Hello,

We run science workshops for schools and want a table-top animatronic head that talks to the class. Pupils should see how it works, so leave the mechanism in view. We need about 20 a year.

The head must turn at least 40° to each side and nod through at least 20° in all. The eyes must look at least 25° each way, together. The mouth must open at least 25° and keep up with speech, at three openings a second. The brows must move too, though not necessarily by themselves.

It may stand no taller than 350 mm in any pose. Its base, with whatever sticks out of it except cables, must fit on a 250 × 160 mm patch of table. One person carries several, so keep each under 1.5 kg without its cables.

It plugs straight into 230 V two-pin sockets without earth (4 mm pins, 19 mm apart) and is rated at 25 W. Separate power packs get lost, so we don't want one. Commands come from a PC with a nine-pin serial plug (DE-9, data on pins 2 and 3, ground on 5).

It runs indoors for an hour at a time, in rooms up to 30 °C. Pupils will push the head by hand and pick the whole thing up by it, and neither may break it. Nothing at mains voltage may be within their reach, and mains must stay apart from the low-voltage wiring.

A teacher should be able to replace any drive with hand tools, without breaking a glued joint.

Regards,
Workshop coordinator

---

**What the brief comes down to**

There are five motions, no payload, and mains inside something that children handle. The hard loads are the head's own weight on the nod, a hand pushing at eye height, and the base hanging from the neck when someone lifts the head. At 20 a year no mould is worth making, so nearly everything is cut from sheet and cemented.

**Design decisions**

1. **Four hobby servos, not five.** A standard 40 × 20 mm servo gives 0.35 N m stalled, a third of that for long, and 300°/s unloaded. Each draws 0.7 A stalled at 5 V. Four take 2.8 A, within a 3 A regulator; a fifth for the brows would make it 3.5 A and add 40 g to the head. The brows may follow another motion, so they share the nod servo.

2. **The transformer sets the base's height.** A 25 VA toroid, 64 mm across and 31 high, hangs under a 10 mm deck frame. Foot 3, floor 3, clearance 1, toroid 31, frame 10 and deck 2 make 50 mm. The weight sits low, and no wire moves when the floor comes off. The base is 214 × 125 mm, with walls sloping up to a 94 mm deck.

3. **Mains gets a shut room.** A partition and a bulkhead, 37 mm apart inside, enclose the switch's tags, the fused terminal block and all 230 V joints. Cord and primary lead enter in their sheaths, the cord by its own hole in the rear wall, through a grommet pierced to fit it. No vent, outside screw or low-voltage wire leads in. The base is ABS V0, which insulates and resists flame. Aluminium would need earthing, which the sockets lack, or a second layer of insulation. It would also add about 270 g in the floor, the mains room's lid and the deck frame alone (165 cm³ × 1.65 g/cm³).

4. **The neck lies on a drum, not on the servo.** A 2.5 N push at eye height, 154 mm above the horn, makes 0.39 N m. Carried on the spline, all of that would fall on the servo's plastic output shaft and its short bearing. Instead the platform lies on a 1 mm acetal ring on a 78 mm drum. The drum's edge becomes the fulcrum, and the spline feels a pull of at most 10 N (0.39 N m / 39 mm). Two flanged brass bushes turn the platform and let it float 0.6 mm up or down, so the ring always carries the weight. Their flanges hold the base on when the head is lifted. Friction takes about 0.04 N m (3.8 N × 0.3 × 38 mm), against 0.117 N m for long.

5. **The nod works through a linkage.** The head weighs about 0.25 kg, with its centre some 35 mm ahead of the nod pin and 70 above. Tipped 13° forward, the lever is 50 mm and the torque 0.12 N m. A servo directly on the pin gives 0.117 N m for long, which leaves no margin. With a 15 mm horn and a bent wire to the neck, the servo turns at least 1.4 times as far as the head, and 0.163 N m is available. The range is 13° forward to 10° back. The spine's tail meets the back plate at 15° and a stay at 12°. A hand is therefore stopped well before horn and rod come into line, at about 26° back.

6. **A single spine carries the face.** One 3 mm plate holds the nod and jaw servos, the nose and the crossbar. It swings on a brass bush clamped between two cheeks 10 mm apart. The other plates are mostly 2 mm.

7. **The jaw straddles the spine.** Two 1.5 mm sides turn on a 2 mm pin through 30°. The linkage ratio peaks at 1.36, so the jaw reaches 220°/s. Three openings of 25° a second need 150°/s.

8. **One servo moves both eyes.** Each eye hangs from the crossbar on a screw and brass bush, with a crank pin 12 mm ahead. A tie bar joins both cranks, 122 mm apart, and the servo's pin. The pin runs in a slot, so three pivots in a row can't bind. The drive is 1:1, ±30°.

9. **The crest is a rocker for the brows.** A wire from the nod horn's 9 mm hole rocks the crest about 4° each way. A second wire turns that into about 30° at the brows' 11.5 mm lever. They always move with the nod.

10. **A switching regulator.** The supply stands near 17 V. A linear regulator at 0.8 A would lose (17 − 5) × 0.8 = 9.6 W, far too much for a small sink. The step-down type loses an estimated 0.9 W with one servo held. At 35 K/W the sink reaches 62 °C in a 30 °C room. Bare metal that hot burns a finger left on it, so a guard with 3 mm slots covers it, at least 1.5 mm clear of the metal. With all four servos held, the current is four times as high. If the loss grows with it, 3.6 W would bring the sink to about 156 °C, too hot for the regulator and the ABS guard. A larger sink or a lower current limit must be worked out, and the heat behind the guard then measured in that state. The logic has its own small regulator.

**Cables**

The board stands on the neck's back plate and turns with it. The three head leads run through a ring on the left cheek, then arc to the headers. The neck servo's lead and the three supply wires leave by a grommet of their own, 45 mm from the cord's, and rise with slack for the turn. Hot-melt beads keep bending away from the solder. A clamp under the deck frame holds the base's low-voltage wires, another the mains cord.

**Making**

- Flat pieces: laser-cut ABS; the thrust ring is acetal.
- Ten outer base panels: routed, with bevelled edges.
- Deck frame: cut, drilled, and its ledges milled to the slope of the facets.
- Drum: a strip bent hot, held round by six tabs in the deck.
- Bushes and eye posts: turned brass and aluminium.
- Push rods: 1.5 mm stainless spring wire, bent. Hinge pins: stainless wire with an upset head.
- Keepers: silicone tube, pushed on.
- Heat sink: bent aluminium, anodised; its guard: printed ABS. Board: FR4.
- Bought: servos and horns, transformer, terminal block, switch, plug, DE-9 socket, electronics, screws, feet and the lid's 230 V label.

**Assembly and service**

1. Slot the base frames together and cement the walls and facets onto them.
2. Fit the switch, transformer, terminal block and cord clamp through the open bottom.
3. Screw on the deck with its servo and drum, clamp the leads, screw the lid on the mains room, and close the floor.
4. Lay on the thrust ring, set the platform on the spline, and drive the horn screw from above. Cement the neck plates.
5. Build the head on its spine, pin it between the cheeks, and hook in the nod rod.
6. Fit the board and the sink's guard with the same two screws, and plug in the leads. Trim the brows by opening or closing the crest rod's offset.

No hinge pin or push rod is glued. The three head servos come out by their screws once their wires, or for the eyes the tie bar, are taken off; cable ties and plug markers are cut and renewed. The neck servo needs head, neck, deck and floor off, and its contacts taken out of their plug to pass the grommet. The mains plug must be pulled out first. If the floor alone closed the mains room, a teacher who forgets could touch a live terminal screw with a tool. The room therefore has its own lid with four screws, which stays on when the floor comes off. A label on it, not modelled, warns of 230 V.

**Check against the brief**

- Turn 40° each way: met, 45°.
- Nod 20°: met, 23°.
- Eyes 25° each way: met, 30°.
- Mouth 25°: met, 30°. Three openings a second: to be tested; the unloaded speed allows it.
- Brows: met, but never independent of the nod.
- Height 350 mm: met, 310 upright and about 315 tipped back.
- Base 250 × 160 mm: met, 214 × 140 over the switch lever.
- Mass 1.5 kg: met on an estimate of 1.1 to 1.25 kg; to be weighed.
- 230 V, 25 W: plug met, 4 mm pins 19 mm apart; no power pack, as the transformer is in the base. Four stalled servos take 14 W at 5 V; input to be measured.
- PC connection: met in the wiring plan, DE-9 socket; the board's small parts, such as the RS-232 level converter, are not modelled.
- An hour at 30 °C: to be tested, once the sink's heat has its remedy.
- Mains out of reach: met in the layout; insulation to be tested.
- Mains apart from low voltage: met in the layout, but for one place. The joints have their own room, and the cord enters it directly; in one grommet with the supply wires and the neck servo's lead, it would lie against them. Its clamp stands 2.5 mm clear of the switch. The transformer's primary lead crosses to the room in its sheath, but passes about 10 mm from the neck servo's lead, and nothing holds the two apart. That lead needs a clip.
- Pushing and lifting: missed. The base tips backward over its rear feet at about 2.7 N at eye height (12 N × about 50 mm / 221 mm), so a firm push knocks it over, and the switch lever lands first. Soft bumpers must take that fall, whichever way it goes, before the switch, the board or a moving part does. Their places, reach and softness have to be worked out for falls to every side, with the head turned and nodded, and such falls must be tried. Lifting, and pushes that don't knock it over, are still to be tested. A hand can also turn the neck beyond the 45° for which its cables are laid out, as far as the servo's own end stops; the neck needs a stop before that.
- Drive replacement: no glued joint is broken; the neck servo is slow work and should be tried.
- Mechanism in view: met for the head, whose servos and rods stand open. The neck's servo and horn are hidden in base and drum; the workshops must be asked whether that will do.
- 20 a year: met, with no moulds.

Other trade-offs: the pivots run dry in plain plastic holes and will wear. The servos have no brake, so the head may sag when switched off. The mains switch is the only stop.

Apart from the lid's label, the model below doesn't have the bumpers, the neck's stop, the lead's clip or the remedy for the sink's heat yet. They hold up its release.

design.py (build123d, millimetres) builds the pieces and their assembly, and ends with product, the parts list, where each made piece names the folder of its shop programs. Its other words: bodies: what moves as one, the first standing still; joins: how the copies of a body hold; joints: a tree, each at 0 in the pose drawn; stops: copies that meet at the end of a range; loops: pins that close a linkage; cables: drawn only; order: each copy with the way it comes from, and how far; show: about six seconds of the product at work; along: threaded on before the wire is fixed; in_place: wound, tied or threaded where it sits; yearly: how many are made in a year; spec: the ratings, loads, sizes and flows of such a product; drives: what moves each axis. Part 1 of 3:

FILE: design.py
"""The face looks toward +y."""
import math

from build123d import *


# ---------------------------------------------------------------- stock and fits
FOIL, THIN, SHEET, PLATE, SPACER, BLOCK, THICK = 1, 1.5, 2, 3, 4, 6, 10  # the thicknesses of sheet
SLOT_PLAY = 0.2  # a tab in its slot
WIRE, WIRE_HOLE, WIRE_BEND = 1.5, 1.6, 3  # push rods of spring wire, their holes, their centre-line radius
PIN, PIN_HOLE, PIN_L, PIN_HEAD = 2, 2.1, 16, (4, 1)  # hinge pins run dry, captive between their head and a keeper
BUSH, BUSH_HOLE, M3_HOLE, M2_HOLE = 4.9, 5, 3.2, 2.2
PILOT, BLIND = 2.3, 7  # for 2.9 tapping screws; the depth of a blind one
SLEEVE_D, SLEEVE_L, SLEEVE_GRIP, END_PLAY = 4.5, 5, 0.5, 0.2  # silicone keepers; the bore is so much under its pin
TIP_R = 0.8  # on points that a finger can meet

# ---------------------------------------------------------------- standard servo, 40 x 20, holes on 48 x 10, 25-tooth spline
# Heights are from the face on which its grommets sit, whose brass eyelets take the screws' clamping; x runs from the shaft toward the far end.
SERVO_L, SERVO_W, SERVO_DEPTH, SERVO_MID = 40, 20, 25, 9.5
SERVO_OPENING = (41, 20.5)
SERVO_HOLES = [(SERVO_MID + a * 24, b * 5) for a in (-1, 1) for b in (-1, 1)]
GROMMET_H, SERVO_TOP, SERVO_BOSS, SPLINE_TOP, SERVO_LEAD = 5, 10, 12, 15.5, -21
HORN_HUB, HORN_LOW, HORN_TOP, HORN_THREAD = 12.3, 15, 17, 8
HORN_INNER, HORN_MID, HORN_OUTER = 9, 12, 15  # radii of the holes in a horn

# ---------------------------------------------------------------- base
FOOT_H = 3
WALL_Z, SKIRT_Z, DECK_Z = FOOT_H + PLATE, 32, 50
BASE_HALF, DECK_HALF, BASE_FRONT = 107, 47, 78
INNER_Y = DECK_HALF - SHEET  # inner faces of rear wall and rib
SIDE_SLOPE = math.degrees(math.atan2(DECK_Z - SKIRT_Z, BASE_HALF - DECK_HALF))
BASE_OUTLINE = [(-BASE_HALF, -DECK_HALF), (BASE_HALF, -DECK_HALF), (BASE_HALF, DECK_HALF), (DECK_HALF, BASE_FRONT), (-DECK_HALF, BASE_FRONT), (-BASE_HALF, DECK_HALF)]
DECK_SCREW = 40
DECK_SCREWS = [(a * DECK_SCREW, b * DECK_SCREW) for b in (-1, 1) for a in (-1, 1)]
DECK_HOLE, DECK_PILOT = (2.7, 5.1), 2  # bore and countersink; the pilot under it
FEET = [(-86, -38), (86, -38), (-52, 64), (52, 64)]
CORD_HOLE, CORD_AT, LEAD_AT, SWITCH_AT = 9, (27.5, 32.5), (-17, 24), (46, 21)  # on the rear wall: x, z; the low-voltage wires have their own hole
SWITCH_HOLE, SWITCH_TAG, TAG_L, TAG_SLEEVE_L = 6.2, (4.7, -17), 5, 10

# Sole frame, rib, partition, bulkhead and deck frame slot together, and the outer panels are cemented onto them
SOLE_Z, FRAME_Z = WALL_Z + BLOCK, DECK_Z - SHEET - THICK  # top of the sole frame, underside of the deck frame
LEDGE, TONGUE_HALF = 8, 40  # the deck frame reaches so far under the facets
FRAME_HALF, SERVO_WINDOW = DECK_HALF + LEDGE, (22, 58)
PARTITION_X, BULKHEAD_X, PARTITION_TAB_Z = 12, FRAME_HALF - PLATE, 25  # left faces; all 230 V joints lie in the shut room between the two
SOLE_BAR = 6  # from a wall to the floor screws
FLOOR_SCREW_X, SOLE_REAR = BASE_HALF - SHEET - SOLE_BAR, SOLE_BAR - INNER_Y
FLOOR_SCREWS = [(a * FLOOR_SCREW_X, b * SOLE_REAR) for b in (1, -1) for a in (-1, 0, 1)]
LID_X, LID_SIZE = (PARTITION_X + FRAME_HALF) / 2, (57, 98)  # the mains room's lid lies in a notch of the floor
LID_SCREWS = [(LID_X + a * 24.5, b * SOLE_REAR) for b in (1, -1) for a in (-1, 1)]  # outside the room
SOLE_WINDOWS = [(SOLE_BAR - FLOOR_SCREW_X, -SOLE_BAR), (PARTITION_X, FRAME_HALF), (FRAME_HALF + SOLE_BAR, FLOOR_SCREW_X - SOLE_BAR)]  # from x, to x
FRONT_WINDOW_Y, FRONT_WINDOW = 62, (90, 14)

# The supply hangs under the deck frame, so no wire moves when the floor comes off
TRANSFORMER_AT, TRANSFORMER_D, TRANSFORMER_H, TRANSFORMER_PILOT = (-44, 10), 64, 31, 3.8
TRANSFORMER_WELL = (12, 8)  # in its potted centre, for the screw's head
FUSE_AT, FUSE_BLOCK, FUSE_EAR, FUSE_HOLES = (33.5, 12), (20, 38, 13), 3, [(-13.5, 0), (13.5, 0)]
FUSED_WAY, NEUTRAL_WAY, FUSE_ENTRY = 5, -5, (6, 5)  # x of the two ways; height and depth of their wire holes
CLAMP_SIZE, CLAMP_HOLES = (24, 7), [(-8, 0), (8, 0)]
CORD_CLAMP_AT, LEAD_CLAMP_AT = (CORD_AT[0], -26), (-24, -27)
CORD, CORD_W, CORD_SQUEEZE = 3.6, 5.6, 0.7  # flat sheathed cord, 2 x 0.75
SERVO_CORE, THIN_WIRE, CORE, RIBBON, LEAD_SQUEEZE = 1, 1.3, 1.8, 1.27, 0.3  # the other cables
SECONDARY_NOTCH, SERVO_NOTCH = -2.5, 2.5  # in the lead clamp, each for three wires side by side
PRIMARY_HOLE = (41, 30)  # in the partition: y, z
VENT_X, VENT_SIZE = [-88, -82, -76], (36, 3)  # beside the transformer, outside the mains room

# ---------------------------------------------------------------- neck
NECK_Y = 7
DRUM_D, DRUM_GAP = 78, 11
DRUM_ARC = 360 - 2 * round(math.degrees(math.asin(DRUM_GAP / DRUM_D)))
DRUM_TABS, DRUM_TAB_ARC, DRUM_TAB_H = [side * angle for angle in (40, 100, 160) for side in (-1, 1)], 12, SHEET - SLOT_PLAY  # from the front
NECK_FLOAT = 0.6  # the platform lies on the thrust ring, and the horn that turns it may stand so much higher or lower
PLATFORM_LOW = DECK_Z + HORN_TOP + NECK_FLOAT
PLATFORM_Z, PLATFORM_R = PLATFORM_LOW + SHEET, 46
DRUM_H = PLATFORM_LOW - FOIL - DECK_Z
HUB_D = DRUM_D - 2 * SHEET - 1
DISC_SCREWS = [(0, -HORN_INNER), (0, HORN_INNER)]
DRIVE_BUSH, DRIVE_HOLE, DRIVE_BUSH_L, DRIVE_FLANGE = 3.9, 4, SHEET + 2 * NECK_FLOAT, (6, 1)
BACK_Y = -47  # front face of the back plate
CHEEK_X = 5  # inner faces of the cheeks
CHEEK_OUTLINE = [(BACK_Y, PLATFORM_Z), (51, PLATFORM_Z), (8, 175), (-42, 175), (BACK_Y, 170)]
BACK_OUTLINE = [(-PLATFORM_R, PLATFORM_Z), (PLATFORM_R, PLATFORM_Z), (PLATFORM_R, 94), (8, 126), (-8, 126), (-PLATFORM_R, 94)]
GUSSET_Y = 8
GUSSET_OUTLINE = [(-33, PLATFORM_Z), (-CHEEK_X - SHEET, PLATFORM_Z), (-CHEEK_X - SHEET, 159), (-26, 146)]
TAB, CHEEK_TABS, BACK_TABS, GUSSET_TAB = 12, (-30, 34), (-26, 26), -20
STAY_AT, STAY_H = (27, 106), 9
STOP_AT = (-8, 112)  # a second stay, which stops the head as it tips back
LUG_X, LUG_H, LUG_HOLE = 31, 14, (-36, 98)
LUG_PAD = 13
RING_AT, RING_Y, RING_D, RING_BORE = (-16, 161), -42, 15, 10

# ---------------------------------------------------------------- board; u and v are right and up, seen from behind
BOARD_SIZE, BOARD_T, BOARD_Z = (95, 59), 1.6, 93
BOARD_BACK = BACK_Y - SHEET - BLOCK
BOARD_FACE = BOARD_BACK - BOARD_T
BOARD_SCREWS, BOARD_RESTS = [(0, 21), (0, -19)], [(-29, -3), (29, -3)]
PITCH = 2.54
HEADERS = [(37, 13.24 - 4 * PITCH * k) for k in range(4)]  # eyes, jaw, nod, neck
MODULE_AT, MODULE_PINS = (19, -1), 18
REGULATOR_AT = (-15, -4)
REGULATOR_PINS = [(1.7 * (2 - k), 5.2 - 3.7 * (k % 2)) for k in range(5)]  # TO-220 with five staggered legs
POWER_PADS = [(-43 + 4.6 * k, -25.5) for k in range(3)]
SERIAL_PADS = [(-7.5, 23 - 3.6 * k) for k in range(5)]
PIN_DRILL, LEG_DRILL, WIRE_DRILL, RIBBON_DRILL = 1, 1.1, 1.15, 0.6
TAB_BACK, TAB_HOLE, HEADER_BASE, HEADER_PIN, PLUG_L = -3, 19, 2.5, 6, 14  # TO-220 back face and hole; 2.54 header and servo plug
BEAD_W, BEAD_H = 4, 3.5  # hot-melt glue over the soldered wires
SINK_W, SINK_L, SINK_H, SINK_FROM = 18, 22, 11, 2
GUARD_AT, GUARD_ROOM, GUARD_FOOT, GUARD_SLOT = (-15, -4.5), (22, 18, 26), (8, 48), 3  # the space inside the sink's guard; its foot lies under both board screws
MARKER_L, MARKED_PLUGS = 6, HEADERS[1:3]

# ---------------------------------------------------------------- head; pairs are y, z in the side view
SPINE_X = PLATE / 2
NOD_AXIS, NOD_HUB = (-5, 150), 24
NOD_RANGE, NOD_STOPS = (-13, 10), (-15, 12)  # the controller's range; where the spine's tail meets the back plate and the second stay
TAIL_REAR, TAIL_FRONT = (122, 116), (108, 119)  # the heights of the tail's two stop faces there
NOD_SHAFT, JAW_SHAFT = (-14, 218), (20.5, 200)
BAR_Z, BAR_REAR, BAR_FRONT, BAR_HALF = 243, 38, 67, 74  # BAR_Z: top face of the crossbar
RIB_H, RIB_HALF, SHELF_REAR, SHELF_X = 7, 66, 0, -37
NOSE_LINE = [(90, 206), (92, 210), (76, 245)]
NOSE_REAR = 68
LIP_Z, LIP_W, LIP_REAR, LIP_FRONT, LIP_GAP, FACE_Y = 175, 54, 58, 80, 1.5, 77
SPINE_OUTLINE = [(12, 140), (30, 170), (33, 183), (50, 183), (56, LIP_Z), (FACE_Y, LIP_Z), (FACE_Y, NOSE_LINE[0][1]), *NOSE_LINE,
                 (NOSE_LINE[2][0], BAR_Z + RIB_H), (BAR_FRONT + 0.1, BAR_Z + RIB_H), (BAR_FRONT + 0.1, BAR_Z - SHEET), (BAR_REAR - 0.1, BAR_Z - SHEET),
                 (BAR_REAR - 0.1, 289), (20, 289), (-28, 276), (-38, 266)]  # side view
BRACE_OUTLINE = [(-14, 192), (-7, 184), (-SPINE_X, 184), (-SPINE_X, 272), (-10, 266), (-14, BAR_Z)]
MOUSTACHE = [(-47, 0), (47, 0), (33, 17), (0, 19.5), (-33, 17)]
JAW_FORK, CREST_FORK = SPINE_X + 0.25, SPACER / 2  # inner faces of the jaw sides and of the crest plates

JAW_AXIS, JAW_EYE, JAW_HORN_ANGLE = (22, 180), (40, 177), 18
LOWER_LIP_Z = LIP_Z - LIP_GAP - SHEET
CHIN_Y, CHIN_H, JAW_W = 71, 11, 2 * (JAW_FORK + THIN)
JAW_TIP, JAW_TIP_L = (43, 131), 10
JAW_OUTLINE = [*[(JAW_TIP[0] + side * JAW_TIP_L / 2, JAW_TIP[1]) for side in (-1, 1)], (CHIN_Y, LOWER_LIP_Z - CHIN_H), (CHIN_Y, LOWER_LIP_Z), (LIP_REAR, LOWER_LIP_Z), (LIP_REAR, LOWER_LIP_Z + SHEET),
               (47, 184), (20, 186), (15, 180)]

EYE_X, EYE_Y, EYE_SERVO_X = 61, 45, -23.5
EYE, EYE_REAR, EYE_FRONT, EYE_TOP = 38, 39, 63, 240
IRIS, IRIS_RING, PUPIL = 28, 14, 5
EYE_RANGE, CRANK = 30, HORN_MID
EYE_MID_Y, EYE_MID_Z, POST_Y = (EYE_FRONT + EYE_REAR) / 2, EYE_TOP - EYE / 2, EYE_Y + CRANK
EYE_BUSH_L = BAR_Z + PLATE + END_PLAY - EYE_TOP
POST_D, POST_SEAT, POST_SPIGOT, POST_SPIGOT_L = 3.5, 3.6, 2.5, 8
TIE_Z, TIE_W, TIE_END = BAR_Z + HORN_TOP, 7, 10
POST_L, CAP_D = TIE_Z - EYE_TOP + EYE, 5  # up to its shoulder
HORN_PIN_L, WIRE_HEAD = 10, (3, 1)  # horn pin and brow shaft are captive between a head and a sleeve

BROW_AXIS, BROW_LUG_X = (72, 257), 43
BROW_Z, BROW_H = 246, 18
BROW_OUTLINE = [(23, 0), (75, 0), (91, BROW_H), (39, BROW_H)]
BROW_BAR_L, BROW_BAR_H = 120, 5
BROW_EAR_X = BROW_LUG_X + SHEET + 0.5
BROW_LEVER_X, BROW_LEVER, BROW_LEVER_ANGLE = 4.5, 11.5, 42
BROW_SHAFT_L = 103
BROW_STANDOFF, BROW_TOP = FACE_Y - BROW_AXIS[0], BROW_Z + BROW_H - BROW_AXIS[1]  # from the shaft

CREST_AXIS, CREST_DRIVE, CREST_EYE = (-31, 264), (48, 290), (62, 295)  # pivot and drive
CREST_OUTLINE = [(-76, 250), (-46, 250), (-38, 258), (-22, 260), (-10, 274), (10, 281), (72, 281), (78, 288), (78, 305), (70, 310), (44, 299), (42, 303),
                 (14, 295), (12, 298), (-20, 289), (-22, 292), (-62, 284), (-82, 275), (-68, 274), (-76, 262)]
CREST_SPACERS, CREST_SPACER_D = [(71, 300), (-60, 266)], 8
NOD_HORN_ANGLE = -15
ROD_X = SPINE_X + HORN_LOW - WIRE_BEND  # the rods run just inside the horns
ROD_TIP = SPINE_X + HORN_TOP + END_PLAY + SLEEVE_L + 2

# ---------------------------------------------------------------- on the table
SOCKET_AT, PLUG_AT = (-35, -175, 6.25), (14, -172, 6.5)
SOCKET_BACK, PLUG_BODY_L, PLUG_PINS = 13, 44, (-9.5, 9.5)


def polar(centre, radius, angle):
    return centre[0] + radius * math.cos(math.radians(angle)), centre[1] + radius * math.sin(math.radians(angle))


def before_nod(point, angle):
    """The point of the upright head that comes to lie there when it nods by that angle."""
    y, z = point[0] - NOD_AXIS[0], point[1] - NOD_AXIS[1]
    return polar(NOD_AXIS, math.hypot(y, z), math.degrees(math.atan2(z, y)) - angle)


SPINE_TAIL = [*[before_nod((BACK_Y, z), NOD_STOPS[0]) for z in TAIL_REAR], *[before_nod((STOP_AT[0] - PLATE / 2, z), NOD_STOPS[1]) for z in TAIL_FRONT]]
NOD_ROD_TOP = polar(NOD_SHAFT, -HORN_OUTER, NOD_HORN_ANGLE)
CREST_ROD_LOW = polar(NOD_SHAFT, HORN_INNER, NOD_HORN_ANGLE)
JAW_ROD_TOP = polar(JAW_SHAFT, HORN_MID, JAW_HORN_ANGLE)
BROW_EYE = polar(BROW_AXIS, BROW_LEVER, BROW_LEVER_ANGLE)

# Each rod as it lies flat: x, and the distance along it from its first hole. The brows are set upright by opening or closing
# the crest rod's offset; every other zero is trimmed in the servo's pulse.
NOD_ROD_L, CREST_ROD_L = math.dist(NOD_ROD_TOP, LUG_HOLE), math.dist(CREST_ROD_LOW, CREST_DRIVE)
JAW_ROD_L, BROW_LINK_L = math.dist(JAW_ROD_TOP, JAW_EYE), math.dist(BROW_EYE, CREST_EYE)
CREST_SIDE, LINK_X = CREST_FORK + SHEET + WIRE_BEND, BROW_LEVER_X + SHEET + WIRE_BEND
CREST_TIP = -12  # both hooks pass through the crest and a sleeve
NOD_ROD = [(ROD_TIP, 0), (ROD_X, 0), (ROD_X, 22), (LUG_X - WIRE_BEND, 22), (LUG_X - WIRE_BEND, NOD_ROD_L), (LUG_X + SHEET + 7, NOD_ROD_L)]
CREST_ROD = [(ROD_TIP, 0), (ROD_X, 0), (ROD_X, 16), (CREST_SIDE, CREST_ROD_L - 10), (CREST_SIDE, CREST_ROD_L), (CREST_TIP, CREST_ROD_L)]
JAW_ROD = [(ROD_TIP, 0), (ROD_X, 0), (ROD_X, JAW_ROD_L), (-5, JAW_ROD_L)]
BROW_LINK = [(-2, 0), (LINK_X, 0), (LINK_X, 9), (CREST_SIDE, BROW_LINK_L - 8), (CREST_SIDE, BROW_LINK_L), (CREST_TIP, BROW_LINK_L)]

# The base's outer faces, each by its corners in order, clockwise seen from outside.
SIDE_WALL = [(BASE_HALF, -INNER_Y, WALL_Z), (BASE_HALF, -INNER_Y, SKIRT_Z), (BASE_HALF, DECK_HALF, SKIRT_Z), (BASE_HALF, DECK_HALF, WALL_Z)]
SIDE_FACET = [(BASE_HALF, -INNER_Y, SKIRT_Z), (DECK_HALF, -INNER_Y, DECK_Z), (DECK_HALF, DECK_HALF, DECK_Z), (BASE_HALF, DECK_HALF, SKIRT_Z)]
FRONT_WALL = [(DECK_HALF, BASE_FRONT, WALL_Z), (DECK_HALF, BASE_FRONT, SKIRT_Z), (-DECK_HALF, BASE_FRONT, SKIRT_Z), (-DECK_HALF, BASE_FRONT, WALL_Z)]
FRONT_FACET = [(DECK_HALF, BASE_FRONT, SKIRT_Z), (DECK_HALF, DECK_HALF, DECK_Z), (-DECK_HALF, DECK_HALF, DECK_Z), (-DECK_HALF, BASE_FRONT, SKIRT_Z)]
CORNER_WALL = [(BASE_HALF, DECK_HALF, WALL_Z), (BASE_HALF, DECK_HALF, SKIRT_Z), (DECK_HALF, BASE_FRONT, SKIRT_Z), (DECK_HALF, BASE_FRONT, WALL_Z)]
CORNER_FACET = [(BASE_HALF, DECK_HALF, SKIRT_Z), (DECK_HALF, DECK_HALF, DECK_Z), (DECK_HALF, BASE_FRONT, SKIRT_Z)]


def other_side(corners):
    return [(-x, y, z) for x, y, z in reversed(corners)]


def panel_plane(corners):
    """The outer face of a base panel; its z points into the base."""
    a, b, c = (Vector(p) for p in corners[:3])
    return Plane(a, x_dir=b - a, z_dir=(b - a).cross(c - b))


def mitre(corners, neighbour):
    """The plane that halves the angle between a wall and the facet above it."""
    shared = next(p for p in corners if p in neighbour)
    return Plane(shared, z_dir=panel_plane(neighbour).z_dir - panel_plane(corners).z_dir)


BEHIND_JOINT = Plane((0, DECK_HALF, 0), z_dir=(0, 1, 0))  # the corner and front panels begin here


def beside_deck(side):
    return Plane((side * DECK_HALF, 0, 0), z_dir=(side, 0, 0))


def bevelled_panel(corners, bevels):
    """A base panel lying on its outer face, with its edges bevelled to the given planes."""
    plane = panel_plane(corners)
    with BuildPart() as panel:
        with BuildSketch():
            Polygon(*[tuple(plane.to_local_coords(Vector(p)))[:2] for p in corners], align=None)
        extrude(amount=SHEET)
        for bevel in bevels:
            origin = plane.to_local_coords(bevel.origin)
            split(bisect_by=Plane(origin, z_dir=plane.to_local_coords(bevel.origin + bevel.z_dir) - origin), keep=Keep.TOP)
    return panel.part


def holes(places, d):
    """Round holes in the sketch that is being drawn."""
    with BuildSketch(mode=Mode.PRIVATE) as pattern:
        with Locations(*places):
            Circle(d / 2)
    return pattern.sketch


def servo_cutout(shaft, angle):
    """The opening and four screw holes of a standard servo whose far end lies toward that angle."""
    with BuildSketch(mode=Mode.PRIVATE) as cutout:
        with Locations(Location(shaft, angle)):
            with Locations((SERVO_MID, 0)):
                Rectangle(*SERVO_OPENING)
            with Locations(*SERVO_HOLES):
                Circle(M2_HOLE / 2)
    return cutout.sketch


def disc(d, thickness, bore=0):
    with BuildPart() as part:
        with BuildSketch():
            Circle(d / 2)
            if bore:
                Circle(bore / 2, mode=Mode.SUBTRACT)
        extrude(amount=thickness)
    return part.part


def strip(length, width, thickness):
    with BuildPart() as part:
        with BuildSketch():
            Rectangle(length, width)
        extrude(amount=thickness)
    return part.part


def shifted(places, by):
    return [(x + by[0], y + by[1]) for x, y in places]


CLAMP_SCREWS = shifted(CLAMP_HOLES, CORD_CLAMP_AT) + shifted(CLAMP_HOLES, LEAD_CLAMP_AT)
FUSE_SCREWS = shifted(FUSE_HOLES, FUSE_AT)


# ================================================================ base
def make_rear_wall():
    with BuildPart() as wall:
        with BuildSketch():
            Polygon((-BASE_HALF, WALL_Z), (BASE_HALF, WALL_Z), (BASE_HALF, SKIRT_Z), (DECK_HALF, DECK_Z), (DECK_HALF, DECK_Z - SHEET),
                    (-DECK_HALF, DECK_Z - SHEET), (-DECK_HALF, DECK_Z), (-BASE_HALF, SKIRT_Z), align=None)
            add(holes([CORD_AT, LEAD_AT], CORD_HOLE), mode=Mode.SUBTRACT)
            add(holes([SWITCH_AT], SWITCH_HOLE), mode=Mode.SUBTRACT)
        extrude(amount=SHEET)
    return wall.part


def make_sole_frame():
    """The walls are cemented round its edge, and the floor is screwed under it."""
    with BuildPart() as frame:
        with BuildSketch():
            Polygon(*BASE_OUTLINE, align=None)
            offset(amount=-SHEET, kind=Kind.INTERSECTION)
            for left, right in SOLE_WINDOWS:
                with Locations((left, SOLE_REAR)):
                    Rectangle(right - left, DECK_HALF - SOLE_REAR, align=(Align.MIN, Align.MIN), mode=Mode.SUBTRACT)
            with Locations((0, FRONT_WINDOW_Y)):
                SlotOverall(*FRONT_WINDOW, mode=Mode.SUBTRACT)
            add(holes(FLOOR_SCREWS + LID_SCREWS, PILOT), mode=Mode.SUBTRACT)
        extrude(amount=BLOCK)
    return frame.part


def make_rib():
    """Its feet stand in the sole frame's windows, and the deck frame's tongue lies in its notch."""
    drop, half = SHEET / math.cos(math.radians(SIDE_SLOPE)), BASE_HALF - SHEET
    eaves = SKIRT_Z - drop + SHEET * math.tan(math.radians(SIDE_SLOPE))
    with BuildPart() as rib:
        with BuildSketch():
            Polygon((-half, SOLE_Z), (half, SOLE_Z), (half, eaves), (DECK_HALF, DECK_Z - drop), (-DECK_HALF, DECK_Z - drop), (-half, eaves), align=None)
            for left, right in SOLE_WINDOWS:
                with Locations(((left + right) / 2, WALL_Z)):
                    Rectangle(right - left - SLOT_PLAY, BLOCK, align=(Align.CENTER, Align.MIN))
            with Locations((0, FRAME_Z)):
                Rectangle(2 * TONGUE_HALF + SLOT_PLAY, THICK, align=(Align.CENTER, Align.MIN), mode=Mode.SUBTRACT)
            with Locations(*[(x + PLATE / 2, PARTITION_TAB_Z) for x in (PARTITION_X, BULKHEAD_X)]):
                Rectangle(PLATE + SLOT_PLAY, TAB + SLOT_PLAY, mode=Mode.SUBTRACT)
        extrude(amount=SHEET)
    return rib.part


def mains_wall():
    """A side of the mains room, from floor to deck frame, with a tab for the rib and a notch for the sole frame."""
    with BuildSketch(mode=Mode.PRIVATE) as wall:
        Polygon((SOLE_REAR, WALL_Z), (INNER_Y, WALL_Z), (INNER_Y, FRAME_Z), (-INNER_Y, FRAME_Z), (-INNER_Y, SOLE_Z), (SOLE_REAR, SOLE_Z), align=None)
        with Locations((INNER_Y + SHEET / 2, PARTITION_TAB_Z)):
            Rectangle(SHEET, TAB)
    return wall.sketch


def make_partition():
    """Only the transformer's primary lead passes it, in its sheath."""
    with BuildPart() as partition:
        with BuildSketch():
            add(mains_wall())
            add(holes([PRIMARY_HOLE], CORD + 0.4), mode=Mode.SUBTRACT)
        extrude(amount=PLATE)
    return partition.part


def make_bulkhead():
    with BuildPart() as bulkhead:
        with BuildSketch():
            add(mains_wall())
        extrude(amount=PLATE)
    return bulkhead.part


def make_side_wall():
    return bevelled_panel(SIDE_WALL, [mitre(SIDE_WALL, SIDE_FACET)])


def make_side_facet():
    return bevelled_panel(SIDE_FACET, [mitre(SIDE_FACET, SIDE_WALL), beside_deck(1)])


def make_front_wall():
    return bevelled_panel(FRONT_WALL, [mitre(FRONT_WALL, FRONT_FACET)])


def make_front_facet():
    return bevelled_panel(FRONT_FACET, [mitre(FRONT_FACET, FRONT_WALL), BEHIND_JOINT])


def make_right_corner_wall():
    return bevelled_panel(CORNER_WALL, [mitre(CORNER_WALL, CORNER_FACET), BEHIND_JOINT, beside_deck(1)])


def make_left_corner_wall():
    wall, facet = other_side(CORNER_WALL), other_side(CORNER_FACET)
    return bevelled_panel(wall, [mitre(wall, facet), BEHIND_JOINT, beside_deck(-1)])


def make_right_corner_facet():
    return bevelled_panel(CORNER_FACET, [mitre(CORNER_FACET, CORNER_WALL), BEHIND_JOINT, beside_deck(1)])


def make_left_corner_facet():
    wall, facet = other_side(CORNER_WALL), other_side(CORNER_FACET)
    return bevelled_panel(facet, [mitre(facet, wall), BEHIND_JOINT, beside_deck(-1)])


def make_deck_frame():
    """It carries the deck, and on its bevels the upper edges of the facets. It roofs the mains room, and no hole there goes through."""
    with BuildPart() as frame:
        with BuildSketch():
            Rectangle(2 * FRAME_HALF, 2 * INNER_Y)
            Rectangle(2 * TONGUE_HALF, FRAME_HALF, align=(Align.CENTER, Align.MIN))
            with Locations((0, NECK_Y - SERVO_MID)):
                RectangleRounded(*SERVO_WINDOW, 2, mode=Mode.SUBTRACT)
            add(holes([TRANSFORMER_AT], TRANSFORMER_PILOT), mode=Mode.SUBTRACT)
        extrude(amount=THICK)
        for facet in (SIDE_FACET, other_side(SIDE_FACET), FRONT_FACET):
            underside = panel_plane(facet).offset(SHEET)
            split(bisect_by=Plane(underside.origin - Vector(0, 0, FRAME_Z), z_dir=underside.z_dir), keep=Keep.TOP)
        with BuildSketch(Plane.XY.offset(THICK)):
            add(holes(DECK_SCREWS, DECK_PILOT))
        extrude(amount=-BLIND, mode=Mode.SUBTRACT)
        with BuildSketch():
            add(holes(CLAMP_SCREWS + FUSE_SCREWS, PILOT))
        extrude(amount=BLIND, mode=Mode.SUBTRACT)
    return frame.part


def make_floor():
    with BuildPart() as floor:
        with BuildSketch():
            Polygon(*BASE_OUTLINE, align=None)
            with Locations((LID_X, -DECK_HALF)):
                Rectangle(LID_SIZE[0] + SLOT_PLAY, LID_SIZE[1] + SLOT_PLAY / 2, align=(Align.CENTER, Align.MIN), mode=Mode.SUBTRACT)
            add(holes(FLOOR_SCREWS, M3_HOLE), mode=Mode.SUBTRACT)
            with Locations(*[(x, TRANSFORMER_AT[1]) for x in VENT_X]):
                SlotOverall(*VENT_SIZE, rotation=90, mode=Mode.SUBTRACT)
        extrude(amount=PLATE)
    return floor.part


def make_mains_lid():
    """It keeps the mains room shut when the floor is off."""
    with BuildPart() as lid:
        with BuildSketch():
            with Locations((LID_X, -DECK_HALF)):
                Rectangle(*LID_SIZE, align=(Align.CENTER, Align.MIN))
            add(holes(LID_SCREWS, M3_HOLE), mode=Mode.SUBTRACT)
        extrude(amount=PLATE)
    return lid.part


def clamp_bar(notches):
    """Two screws draw it up against the deck frame. Each notch (x, width, depth) is shallower than the cable in it."""
    with BuildPart() as clamp:
        with BuildSketch():
            Rectangle(*CLAMP_SIZE, align=(Align.CENTER, Align.MAX))
            for x, width, depth in notches:
                with Locations((x, 0)):
                    Rectangle(width, depth, align=(Align.CENTER, Align.MAX), mode=Mode.SUBTRACT)
        extrude(amount=THICK)
        with BuildSketch(Plane.XZ):
            add(holes(shifted(CLAMP_HOLES, (0, THICK / 2)), M3_HOLE))
        extrude(amount=CLAMP_SIZE[1], mode=Mode.SUBTRACT)
    return clamp.part


def make_cord_clamp():
    return clamp_bar([(0, CORD_W + 0.4, CORD - CORD_SQUEEZE)])


def make_lead_clamp():
    return clamp_bar([(x, 3 * d + 0.2, d - LEAD_SQUEEZE) for x, d in ((SECONDARY_NOTCH, THIN_WIRE), (SERVO_NOTCH, SERVO_CORE))])


def make_deck():
    with BuildPart() as deck:
        with BuildSketch():
            RectangleRounded(2 * DECK_HALF - SLOT_PLAY, 2 * DECK_HALF - SLOT_PLAY, 0.5)
            add(servo_cutout((0, NECK_Y), -90), mode=Mode.SUBTRACT)
            for angle in DRUM_TABS:
                slot = CenterArc((0, NECK_Y), (DRUM_D - SHEET) / 2, 90 + angle - DRUM_TAB_ARC / 2, DRUM_TAB_ARC, mode=Mode.PRIVATE)
                SlotArc(slot, SHEET + SLOT_PLAY, mode=Mode.SUBTRACT)
        extrude(amount=SHEET)
        with Locations(*[(x, y, SHEET) for x, y in DECK_SCREWS]):
            CounterSinkHole(DECK_HOLE[0] / 2, DECK_HOLE[1] / 2, counter_sink_angle=90)
    return deck.part


def make_drum():
    """A strip bent hot into an open ring; the gap is at the back. Its tabs stand in the deck, which holds it round and centred."""
    with BuildPart() as drum:
        with BuildSketch(Plane.XZ):
            with Locations(((DRUM_D - SHEET) / 2, DRUM_H / 2)):
                Rectangle(SHEET, DRUM_H)
        revolve(axis=Axis.Z, revolution_arc=DRUM_ARC)
        for angle in DRUM_TABS:
            with BuildSketch(Plane.XZ.rotated((0, 0, (DRUM_ARC - DRUM_TAB_ARC) / 2 + angle))):
                with Locations(((DRUM_D - SHEET) / 2, 0)):
                    Rectangle(SHEET, DRUM_TAB_H, align=(Align.CENTER, Align.MAX))
            revolve(axis=Axis.Z, revolution_arc=DRUM_TAB_ARC)
    return drum.part


# ================================================================ neck
def make_thrust_ring():
    return disc(DRUM_D + 2, FOIL, HUB_D + 0.6)


def make_turntable_hub():
    return disc(HUB_D, PLATE, 24.4)


def make_drive_bush():
    """It is screwed tight on the horn and turns the platform, which slides on it. Its flange keeps the neck on when the head is lifted."""
    with BuildPart() as part:
        with BuildSketch():
            Circle(DRIVE_FLANGE[0] / 2)
        extrude(amount=DRIVE_FLANGE[1])
        with BuildSketch(Plane.XY.offset(DRIVE_FLANGE[1])):
            Circle(DRIVE_BUSH / 2)
        extrude(amount=DRIVE_BUSH_L)
        chamfer(part.edges().filter_by(GeomType.CIRCLE).sort_by(Axis.Z)[-1], 0.3)
        Hole(M2_HOLE / 2)
    return part.part


def make_platform():
    with BuildPart() as platform:
        with BuildSketch():
            with Locations((0, NECK_Y)):
                Circle(PLATFORM_R)
                Rectangle(2 * PLATFORM_R, NECK_Y - BACK_Y + SHEET, align=(Align.CENTER, Align.MAX))
                Circle(3.5, mode=Mode.SUBTRACT)
            add(holes(shifted(DISC_SCREWS, (0, NECK_Y)), DRIVE_HOLE), mode=Mode.SUBTRACT)
            with Locations(*[(side * (CHEEK_X + SHEET / 2), y) for side in (-1, 1) for y in CHEEK_TABS]):
                Rectangle(SHEET + SLOT_PLAY, TAB + SLOT_PLAY, mode=Mode.SUBTRACT)
            with Locations((GUSSET_TAB, GUSSET_Y), *[(x, BACK_Y - SHEET / 2) for x in BACK_TABS]):
                Rectangle(TAB + SLOT_PLAY, SHEET + SLOT_PLAY, mode=Mode.SUBTRACT)
        extrude(amount=SHEET)
    return platform.part


def make_cheek():  # side view
    with BuildPart() as cheek:
        with BuildSketch():
            Polygon(*CHEEK_OUTLINE, align=None)
            with Locations(*[(y, PLATFORM_Z - SHEET / 2) for y in CHEEK_TABS]):
                Rectangle(TAB, SHEET)
            with Locations(STAY_AT, STOP_AT):
                Rectangle(PLATE + 0.1, STAY_H + 0.1, mode=Mode.SUBTRACT)
            add(holes([NOD_AXIS], M3_HOLE), mode=Mode.SUBTRACT)
        extrude(amount=SHEET)
    return cheek.part


def make_cheek_stay():
    return strip(2 * (CHEEK_X + SHEET), STAY_H, PLATE)


def make_back_plate():
    with BuildPart() as plate:
        with BuildSketch():
            Polygon(*BACK_OUTLINE, align=None)
            with Locations(*[(x, PLATFORM_Z - SHEET / 2) for x in BACK_TABS]):
                Rectangle(TAB, SHEET)
            with Locations((LUG_X + SHEET / 2, LUG_HOLE[1] - 3)):
                Rectangle(SHEET + SLOT_PLAY, 8 + SLOT_PLAY, mode=Mode.SUBTRACT)
            add(holes(shifted(BOARD_SCREWS, (0, BOARD_Z)), PILOT), mode=Mode.SUBTRACT)
        extrude(amount=SHEET)
    return plate.part


def make_neck_gusset():
    with BuildPart() as gusset:
        with BuildSketch():
            Polygon(*GUSSET_OUTLINE, align=None)
            with Locations((GUSSET_TAB, PLATFORM_Z - SHEET / 2)):
                Rectangle(TAB, SHEET)
        extrude(amount=SHEET)
    return gusset.part


def make_rod_lug():
    """The nod rod's anchor; its origin is the rod's hole."""
    reach = LUG_HOLE[0] - BACK_Y
    with BuildPart() as lug:
        with BuildSketch():
            Polygon((-reach - SHEET, -LUG_H / 2), (0, -LUG_H / 2), (5, -3), (5, 3), (0, LUG_H / 2), (-reach, LUG_H / 2), (-reach, 1), (-reach - SHEET, 1), align=None)
            Circle(WIRE_HOLE / 2, mode=Mode.SUBTRACT)
        extrude(amount=SHEET)
    return lug.part


def make_lug_pad():
    return strip(LUG_PAD, LUG_H, SHEET)


def make_cable_ring():
    with BuildPart() as ring:
        with BuildSketch():
            Circle(RING_D / 2)
            Rectangle(-RING_AT[0] - CHEEK_X - SHEET, RING_D, align=(Align.MIN, Align.CENTER))
            Circle(RING_BORE / 2, mode=Mode.SUBTRACT)
        extrude(amount=SHEET)
    return ring.part


def make_board_boss():
    return disc(8, BLOCK, PILOT)


def make_nod_bush():
    return bush(2 * CHEEK_X)


def make_eye_bush():
    return bush(EYE_BUSH_L)


def bush(length):
    with BuildPart() as part:
        with BuildSketch():
            Circle(BUSH / 2)
        extrude(amount=length)
        chamfer(part.edges().filter_by(GeomType.CIRCLE).sort_by(Axis.Z)[-1], 0.3)
        Hole(M3_HOLE / 2)
    return part.part


# ================================================================ board
def pin_row(at, count, along):
    return [(at[0] + along[0] * PITCH * (k - (count - 1) / 2), at[1] + along[1] * PITCH * (k - (count - 1) / 2)) for k in range(count)]


def make_control_board():
    pins = [p for at in HEADERS for p in pin_row(at, 3, (0, -1))] + pin_row(MODULE_AT, MODULE_PINS, (0, -1))
    with BuildPart() as board:
        with BuildSketch():
            Rectangle(*BOARD_SIZE)
            add(holes(BOARD_SCREWS, M3_HOLE), mode=Mode.SUBTRACT)
            add(holes(pins, PIN_DRILL), mode=Mode.SUBTRACT)
            add(holes(shifted(REGULATOR_PINS, REGULATOR_AT), LEG_DRILL), mode=Mode.SUBTRACT)
            add(holes(POWER_PADS, WIRE_DRILL), mode=Mode.SUBTRACT)
            add(holes(SERIAL_PADS, RIBBON_DRILL), mode=Mode.SUBTRACT)
        extrude(amount=BOARD_T)
    return board.part


def bead(pads, wire):
    """Hot-melt glue that holds wires by their insulation, so that the neck's turning doesn't bend them at the solder."""
    with BuildPart() as part:
        with BuildSketch():
            SlotCenterPoint(pads[len(pads) // 2], pads[0], BEAD_W)
        extrude(amount=BEAD_H)
        fillet(part.edges().group_by(Axis.Z)[-1], 1)
        with BuildSketch():
            add(holes(pads, wire))
        extrude(amount=BEAD_H, mode=Mode.SUBTRACT)
    return part.part


def make_heat_sink():
    """A channel; the regulator lies on its floor."""
    with BuildPart() as sink:
        with BuildSketch(Plane.XZ) as section:
            Rectangle(SINK_W, SINK_H, align=(Align.CENTER, Align.MIN))
            with Locations((0, FOIL)):
                Rectangle(SINK_W - 2 * FOIL, SINK_H, align=(Align.CENTER, Align.MIN), mode=Mode.SUBTRACT)
            fillet(section.vertices().group_by(Axis.Y)[1], FOIL)
            fillet(section.vertices().group_by(Axis.Y)[0], 2 * FOIL)
        extrude(amount=SINK_L)
        with Locations((0, SINK_FROM - TAB_HOLE, FOIL)):
            Hole(M3_HOLE / 2)
    return sink.part


def make_sink_guard():
    """A slotted hood over the hot sink, drawn in the board's u and v; the board's screws hold its foot."""
    low = (Align.CENTER, Align.CENTER, Align.MIN)
    width, depth, height = GUARD_ROOM
    with BuildPart() as guard:
        with Locations((*GUARD_AT, 0)):
            Box(width + 2 * THIN, depth + 2 * THIN, height + THIN, align=low)
        with Locations((0, (BOARD_SCREWS[0][1] + BOARD_SCREWS[1][1]) / 2, 0)):
            Box(*GUARD_FOOT, SPACER, align=low)
        with Locations((*GUARD_AT, 0)):
            Box(width, depth, height, align=low, mode=Mode.SUBTRACT)
        with Locations((*GUARD_AT, 3)):  # through top and bottom
            with GridLocations(5.5, 1, 4, 1):
                Box(GUARD_SLOT, depth + 4 * THIN, height - 6, align=low, mode=Mode.SUBTRACT)
        with Locations((*GUARD_AT, height - 1)):  # through the back
            with GridLocations(5.5, 1, 4, 1):
                Box(GUARD_SLOT, depth - 6, 2 * THIN, align=low, mode=Mode.SUBTRACT)
        with BuildSketch():
            add(holes(BOARD_SCREWS, M3_HOLE))
        extrude(amount=SPACER, mode=Mode.SUBTRACT)
    return guard.part


def make_regulator():
    """TO-220, standing on the board's face."""
    with BuildPart() as part:
        with Locations((0, TAB_BACK, 6)):
            Box(10, 1.3, 15.8, align=(Align.CENTER, Align.MIN, Align.MIN))
            Box(10, 4.5, 9.2, align=(Align.CENTER, Align.MIN, Align.MIN))
        for u, v in REGULATOR_PINS:
            with BuildSketch(Plane.YZ.offset(u)):
                Polygon((v - 0.25, -3), (v + 0.25, -3), (v + 0.25, 4.5), (0, 5), (0, 6), (-0.5, 6), (-0.5, 4.5), (v - 0.25, 4), align=None)
            extrude(amount=0.4, both=True)
        with BuildSketch(Plane.XZ):
            add(holes([(0, TAB_HOLE)], 3.6))
        extrude(amount=5, mode=Mode.SUBTRACT)
    return part.part


def make_controller_module():
    """Single in line: a small board on edge, with its processor, memory and resonator."""
    low = (Align.MIN, Align.CENTER, Align.MIN)
    with BuildPart() as part:
        Box(PITCH, MODULE_PINS * PITCH, HEADER_BASE, align=(Align.CENTER, Align.CENTER, Align.MIN))
        with Locations((PITCH / 2, 0, 0)):
            Box(1.2, 49, 18, align=low)
        for v, size in ((-15, (2.5, 17, 8)), (2, (4, 11, 7)), (15, (3.5, 8, 9))):
            with Locations((PITCH / 2 + 1.2, v, 7)):
                Box(*size, align=low)
        with Locations((PITCH / 2 + 1.2 + 2, -5, 5)):
            Cylinder(2.2, 13, align=(Align.CENTER, Align.CENTER, Align.MIN))
        with BuildSketch():
            with Locations(*pin_row((0, 0), MODULE_PINS, (0, 1))):
                Rectangle(0.64, 0.64)
        extrude(amount=-3)
    return part.part


def make_servo_header():
    """Three bare pins at 2.54. 5 V is the middle one, so a plug turned round does no harm."""
    with BuildPart() as part:
        Box(PITCH, 3 * PITCH, HEADER_BASE, align=(Align.CENTER, Align.CENTER, Align.MIN))
        with BuildSketch(Plane.XY.offset(-3)):
            with Locations(*pin_row((0, 0), 3, (0, 1))):
                Rectangle(0.64, 0.64)
        extrude(amount=3 + HEADER_BASE + HEADER_PIN)
    return part.part


def plug_section():
    """Three ways at 2.54, with a key along one edge."""
    with BuildSketch(mode=Mode.PRIVATE) as section:
        Rectangle(2.6, 7.8)
        with Locations((1.7, 3.5)):
            Rectangle(0.8, 0.8)
    return section.sketch


def make_servo_plug():
    with BuildPart() as part:
        with BuildSketch():
            add(plug_section())
        extrude(amount=PLUG_L)
        for z, width in ((0, 0.6), (HEADER_PIN, 1.8)):  # the contacts grip the pins; the cores come in from behind
            with BuildSketch(Plane.XY.offset(z)):
                with Locations(*pin_row((0, 0), 3, (0, 1))):
                    Rectangle(width, width)
            extrude(amount=PLUG_L, mode=Mode.SUBTRACT)
    return part.part


def make_plug_marker():
    """A white sleeve, shrunk over the end of a plug."""
    with BuildPart() as marker:
        with BuildSketch():
            with Locations((0.4, 0)):
                RectangleRounded(4.4, 8.8, 0.5)
        extrude(amount=MARKER_L + 0.5)
        with BuildSketch():
            add(plug_section())
            offset(amount=-0.02, kind=Kind.INTERSECTION)
        extrude(amount=MARKER_L, mode=Mode.SUBTRACT)
        with BuildSketch():
            Rectangle(1.8, 7)
        extrude(amount=MARKER_L + 0.5, mode=Mode.SUBTRACT)
    return marker.part


# ================================================================ head
def make_spine():
    with BuildPart() as spine:
        with BuildSketch():
            Polygon(*SPINE_TAIL, *SPINE_OUTLINE, align=None)
            add(servo_cutout(NOD_SHAFT, 90), mode=Mode.SUBTRACT)
            add(servo_cutout(JAW_SHAFT, 0), mode=Mode.SUBTRACT)
            add(holes([NOD_AXIS], BUSH_HOLE), mode=Mode.SUBTRACT)
            add(holes([JAW_AXIS, CREST_AXIS], PIN_HOLE), mode=Mode.SUBTRACT)
        extrude(amount=PLATE)
    return spine.part


def make_nod_hub():
    return disc(NOD_HUB, PLATE, BUSH_HOLE)


def make_crossbar():
    """The bar from which the eyes hang, and the shelf of their servo."""
    with BuildPart() as bar:
        with BuildSketch() as plan:
            Polygon((-BAR_HALF, BAR_REAR), (SHELF_X, BAR_REAR), (SHELF_X, SHELF_REAR), (-SPINE_X, SHELF_REAR), (-SPINE_X, BAR_REAR), (BAR_HALF, BAR_REAR),
                    (BAR_HALF, BAR_FRONT), (-BAR_HALF, BAR_FRONT), align=None)
            ends = plan.vertices().group_by(Axis.X)
            fillet(ends[0] + ends[-1], 6)
            add(servo_cutout((EYE_SERVO_X, EYE_Y), -90), mode=Mode.SUBTRACT)
            add(holes([(-EYE_X, EYE_Y), (EYE_X, EYE_Y)], BUSH_HOLE), mode=Mode.SUBTRACT)
            for side in (-1, 1):
                swing = CenterArc((side * EYE_X, EYE_Y), CRANK, 90 - EYE_RANGE - 3, 2 * (EYE_RANGE + 3), mode=Mode.PRIVATE)
                SlotArc(swing, POST_D + 1, mode=Mode.SUBTRACT)
        extrude(amount=SHEET)
    return bar.part


def make_crossbar_rib():
    with BuildPart() as rib:
        with BuildSketch():
            Polygon((-RIB_HALF - 2, 0), (RIB_HALF + 2, 0), (RIB_HALF - 4, RIB_H), (4 - RIB_HALF, RIB_H), align=None)
        extrude(amount=SHEET)
    return rib.part


def make_eye_boss():
    return disc(11, PLATE, BUSH_HOLE)


def make_spine_brace():
    with BuildPart() as brace:
        with BuildSketch():
            Polygon(*BRACE_OUTLINE, align=None)
        extrude(amount=SHEET)
    return brace.part


def make_nose_side():  # side view
    with BuildPart() as side:
        with BuildSketch():
            Polygon((NOSE_REAR, NOSE_LINE[0][1]), *NOSE_LINE, (NOSE_REAR, EYE_TOP), align=None)
        extrude(amount=SHEET)
    return side.part


def make_nose_strip():
    return strip(PLATE + 2 * SHEET, math.dist(*NOSE_LINE[1:]), FOIL)


def make_moustache():
    with BuildPart() as moustache:
        with BuildSketch() as face:
            Polygon(*MOUSTACHE, align=None)
            fillet(face.vertices().group_by(Axis.Y)[0], TIP_R)
        extrude(amount=SHEET)
    return moustache.part


def make_upper_lip():
    with BuildPart() as lip:
        with BuildSketch():
            Rectangle(LIP_W, LIP_FRONT - LIP_REAR, align=(Align.CENTER, Align.MIN))
            Rectangle(PLATE + 0.1, FACE_Y - LIP_REAR, align=(Align.CENTER, Align.MIN), mode=Mode.SUBTRACT)
        extrude(amount=SHEET)
    return lip.part


def make_lower_lip():
    return strip(LIP_W, LIP_FRONT - LIP_REAR, SHEET)


def make_jaw_side():  # side view
    with BuildPart() as side:
        with BuildSketch():
            Polygon(*JAW_OUTLINE, align=None)
            add(holes([JAW_AXIS], PIN_HOLE), mode=Mode.SUBTRACT)
            add(holes([JAW_EYE], WIRE_HOLE), mode=Mode.SUBTRACT)
        extrude(amount=THIN)
    return side.part


def make_chin():
    return strip(JAW_W, CHIN_H, SHEET)


def make_jaw_tip():
    """It ties the jaw's sides together at their lower ends."""
    return strip(JAW_W, JAW_TIP_L, THIN)


def make_eye_face():
    return strip(EYE, EYE, FOIL)


def make_eye_side():
    return strip(EYE_FRONT - EYE_REAR - 2 * FOIL, EYE, FOIL)


def make_eye_bottom():
    with BuildPart() as bottom:
        with BuildSketch():
            Rectangle(EYE - 2 * FOIL, EYE_FRONT - EYE_REAR - 2 * FOIL)
            add(holes([(0, POST_Y - EYE_MID_Y)], POST_SEAT), mode=Mode.SUBTRACT)
        extrude(amount=SHEET)
    return bottom.part


def make_eye_top():
    """The eye's crank: the pivot screw goes in at the origin, the post 12 ahead of it."""
    with BuildPart() as top:
        with BuildSketch():
            with Locations((0, EYE_MID_Y - EYE_Y)):
                Rectangle(EYE - 2 * FOIL, EYE_FRONT - EYE_REAR - 2 * FOIL)
            Circle(PILOT / 2, mode=Mode.SUBTRACT)
            add(holes([(0, CRANK)], POST_SEAT), mode=Mode.SUBTRACT)
        extrude(amount=BLOCK)
    return top.part


def make_iris():
    return disc(IRIS, FOIL)


def make_iris_ring():
    return disc(IRIS_RING, FOIL, PUPIL + 0.1)


def make_pupil():
    return disc(PUPIL, FOIL)


def make_eye_post():
    """A crank pin that stands in the eye's bottom and top; the tie bar lies on its shoulder."""
    with BuildPart() as post:
        with BuildSketch():
            Circle(POST_D / 2)
        extrude(amount=POST_L)
        with BuildSketch(Plane.XY.offset(POST_L)):
            Circle(POST_SPIGOT / 2)
        extrude(amount=POST_SPIGOT_L)
        ends = post.edges().filter_by(GeomType.CIRCLE).sort_by(Axis.Z)
        chamfer([ends[0], ends[-1]], 0.3)
    return post.part


def make_tie_bar():
    """It joins the eye posts; the servo's pin runs in its slot, so that it can't bind."""
    with BuildPart() as bar:
        with BuildSketch():
            Rectangle(2 * EYE_X, TIE_W)
            with Locations((-EYE_X, 0), (EYE_X, 0), (EYE_SERVO_X, 0)):
                Circle(TIE_END / 2)
            add(holes([(-EYE_X, 0), (EYE_X, 0)], POST_SPIGOT + 0.1), mode=Mode.SUBTRACT)
            with Locations((EYE_SERVO_X, 0)):
                SlotOverall(3.5, WIRE + 0.2, rotation=90, mode=Mode.SUBTRACT)
        extrude(amount=SHEET)
    return bar.part


def headed_pin(d, length, head):
    with BuildPart() as pin:
        with BuildSketch():
            Circle(d / 2)
        extrude(amount=length)
        chamfer(pin.edges().filter_by(GeomType.CIRCLE).sort_by(Axis.Z)[-1], 0.2)
        with BuildSketch():
            Circle(head[0] / 2)
        extrude(amount=-head[1])
    return pin.part


def make_horn_pin():
    return headed_pin(WIRE, HORN_PIN_L, WIRE_HEAD)


def make_hinge_pin():
    """For the jaw and for the crest."""
    return headed_pin(PIN, PIN_L, PIN_HEAD)


def make_pin_keeper():
    return disc(SLEEVE_D, SLEEVE_L, PIN - SLEEVE_GRIP)


def make_sleeve():
    """Soft tube, pushed on a wire's end."""
    return disc(SLEEVE_D, SLEEVE_L, WIRE - SLEEVE_GRIP)


def make_post_cap():
    return disc(CAP_D, SLEEVE_L, POST_SPIGOT - SLEEVE_GRIP)


def make_brow():
    with BuildPart() as brow:
        with BuildSketch() as face:
            Polygon(*BROW_OUTLINE, align=None)
            fillet(face.vertices(), TIP_R)
        extrude(amount=SHEET)
    return brow.part


def make_brow_bar():
    return strip(BROW_BAR_L, BROW_BAR_H, SHEET)


# Lug, ear and lever have the brow shaft at their origin.
def make_brow_lug():
    rib, low = BAR_FRONT - SHEET - BROW_AXIS[0], BAR_Z - BROW_AXIS[1]
    with BuildPart() as lug:
        with BuildSketch() as side:
            Polygon((rib - 6, low), (rib, low), (rib, low + RIB_H), (-2, low + RIB_H), (3, -1), (3, 3), (-3, 3), (rib - 6, low + RIB_H), align=None)
            fillet(side.vertices().group_by(Axis.X)[-1], 2.5)
            Circle(WIRE_HOLE / 2, mode=Mode.SUBTRACT)
        extrude(amount=SHEET)
    return lug.part


def make_brow_ear():
    step = BROW_TOP - BROW_BAR_H
    with BuildPart() as ear:
        with BuildSketch():
            Polygon((-3, -3), (BROW_STANDOFF, -3), (BROW_STANDOFF, step), (BROW_STANDOFF - SHEET, step), (BROW_STANDOFF - SHEET, BROW_TOP), (0, BROW_TOP), (-3, step), align=None)
            Circle(WIRE_HOLE / 2, mode=Mode.SUBTRACT)
        extrude(amount=SHEET)
    return ear.part


def make_brow_lever():
    tip = polar((0, 0), BROW_LEVER, BROW_LEVER_ANGLE)
    with BuildPart() as lever:
        with BuildSketch() as side:
            Polygon((-4, -3), (2, -3), (13.5, 7.5), (4, 14), (-1, 11), align=None)
            fillet(side.vertices(), 2)
            with Locations((BROW_STANDOFF - SHEET / 2, BROW_TOP - BROW_BAR_H / 2)):
                Rectangle(SHEET + 0.1, BROW_BAR_H + 0.1, mode=Mode.SUBTRACT)
            add(holes([(0, 0), tip], WIRE_HOLE), mode=Mode.SUBTRACT)
        extrude(amount=SHEET)
    return lever.part


def make_brow_shaft():
    return headed_pin(WIRE, BROW_SHAFT_L, WIRE_HEAD)


def make_crest_plate():  # side view
    with BuildPart() as crest:
        with BuildSketch() as side:
            Polygon(*CREST_OUTLINE, align=None)
            fillet(side.vertices(), TIP_R)
            add(holes([CREST_AXIS], PIN_HOLE), mode=Mode.SUBTRACT)
            add(holes([CREST_DRIVE, CREST_EYE], WIRE_HOLE), mode=Mode.SUBTRACT)
        extrude(amount=SHEET)
    return crest.part


def make_crest_spacer():
    return disc(CREST_SPACER_D, SPACER)


def bent_wire(corners):
    with BuildPart() as rod:
        with BuildLine() as path:
            FilletPolyline(*corners, radius=WIRE_BEND)
        with BuildSketch(Plane(corners[0], z_dir=Vector(corners[1]) - Vector(corners[0]))):
            Circle(WIRE / 2)
        sweep(path=path.wire())
    return rod.part


def make_nod_rod():
    return bent_wire(NOD_ROD)


def make_crest_rod():
    return bent_wire(CREST_ROD)


def make_jaw_rod():
    return bent_wire(JAW_ROD)


def make_brow_link():
    return bent_wire(BROW_LINK)

# ================================================================ bought parts
def spline_section():
    """25 teeth, 5.9 over the tips."""
    with BuildSketch(mode=Mode.PRIVATE) as teeth:
        Polygon(*[polar((0, 0), (2.95, 2.7)[k % 2], k * 360 / 50) for k in range(50)], align=None)
    return teeth.sketch


def make_servo_case():
    with BuildPart() as case:
        with BuildSketch(Plane.XY.offset(-SERVO_DEPTH)):
            with Locations((SERVO_MID, 0)):
                RectangleRounded(SERVO_L, SERVO_W, 1)
        extrude(amount=SERVO_DEPTH + SERVO_TOP)
        with Locations((SERVO_MID + SERVO_L / 2, 0, SERVO_TOP)):  # step over the motor pinion
            Box(13, SERVO_W, 4, mode=Mode.SUBTRACT)
        for z in (-21.5, -3):  # seams of bottom plate and gear cover
            with BuildSketch(Plane.XY.offset(z)):
                with Locations((SERVO_MID, 0)):
                    Rectangle(SERVO_L + 2, SERVO_W + 2)
                    RectangleRounded(SERVO_L - 0.6, SERVO_W - 0.6, 0.7, mode=Mode.SUBTRACT)
            extrude(amount=0.4, mode=Mode.SUBTRACT)
        with BuildSketch(Plane.XY.offset(1.2)):  # flange
            with Locations((SERVO_MID, 0)):
                RectangleRounded(53.5, 18, 4)
        extrude(amount=2.6)
        with BuildSketch():  # grommets
            add(holes(SERVO_HOLES, 5.4))
        extrude(amount=GROMMET_H)
        with BuildSketch(Plane.XY.offset(SERVO_TOP)):
            Circle(6.5)
        extrude(amount=SERVO_BOSS - SERVO_TOP)
        with Locations((SERVO_MID - SERVO_L / 2, 0, SERVO_LEAD)):  # lead outlet
            Box(0.7, 6, 4)
        with BuildSketch():
            add(holes(SERVO_HOLES, M2_HOLE))
        extrude(amount=GROMMET_H, mode=Mode.SUBTRACT)
        with BuildSketch(Plane.XY.offset(-SERVO_DEPTH)):  # wells of the four case screws
            with Locations((SERVO_MID, 0)):
                with GridLocations(35, 15, 2, 2):
                    Circle(1.7)
        extrude(amount=1, mode=Mode.SUBTRACT)
        with Locations((0, 0, SERVO_BOSS)):
            Hole(3.03, 8)
    return case.part


def make_servo_output():
    with BuildPart() as output:
        with BuildSketch(Plane.XY.offset(SERVO_BOSS - 8)):
            Circle(3)
        extrude(amount=HORN_HUB - SERVO_BOSS + 8)
        with BuildSketch(Plane.XY.offset(HORN_HUB)):
            add(spline_section())
        extrude(amount=SPLINE_TOP - HORN_HUB)
        with Locations((0, 0, SPLINE_TOP)):
            Hole(1.5, HORN_THREAD)
    return output.part


def horn(plate, pin_holes, pin_d=WIRE_HOLE):
    with BuildPart() as part:
        with BuildSketch(Plane.XY.offset(HORN_HUB)):
            Circle(4.5)
        extrude(amount=HORN_TOP - HORN_HUB)
        with BuildSketch(Plane.XY.offset(HORN_LOW)):
            add(plate)
            add(holes(pin_holes, pin_d), mode=Mode.SUBTRACT)
        extrude(amount=HORN_TOP - HORN_LOW)
        with BuildSketch(Plane.XY.offset(HORN_HUB)):
            add(spline_section())
        extrude(amount=SPLINE_TOP - HORN_HUB, mode=Mode.SUBTRACT)
        with Locations((0, 0, HORN_TOP)):
            Hole(M3_HOLE / 2, HORN_TOP - SPLINE_TOP)
    return part.part


def horn_arms(*ways):
    with BuildSketch(mode=Mode.PRIVATE) as arms:
        for way in ways:
            with Locations(Location((0, 0), way)):
                Polygon((0, -4.2), (HORN_OUTER, -2.6), (HORN_OUTER, 2.6), (0, 4.2), align=None)
                with Locations((HORN_OUTER, 0)):
                    Circle(2.6)
    return arms.sketch, [polar((0, 0), r, way) for way in ways for r in (HORN_INNER, HORN_MID, HORN_OUTER)]


def make_arm_horn():
    return horn(*horn_arms(0))


def make_bar_horn():
    return horn(*horn_arms(0, 180))


def make_disc_horn():
    return horn(holes([(0, 0)], 24), [polar((0, 0), HORN_INNER, 90 * k) for k in range(4)], M2_HOLE)


def pan_screw(d, length, head_d, head_h, point=0):
    tip = [(0, -length), (0.1 * d, -length), (d / 2, point - length)] if point else [(0, -length), (0.38 * d, -length), (d / 2, 0.12 * d - length)]
    with BuildPart() as screw:
        with BuildSketch(Plane.XZ):
            Polygon(*tip, (d / 2, 0), (head_d / 2, 0), (head_d / 2, 0.45 * head_h), (0.3 * head_d, head_h), (0, head_h), align=None)
        revolve(axis=Axis.Z)
        with BuildSketch(Plane.XY.offset(head_h)):
            Rectangle(0.5 * head_d, 0.12 * head_d)
            Rectangle(0.12 * head_d, 0.5 * head_d)
        extrude(amount=-0.6 * head_h, mode=Mode.SUBTRACT)
    return screw.part
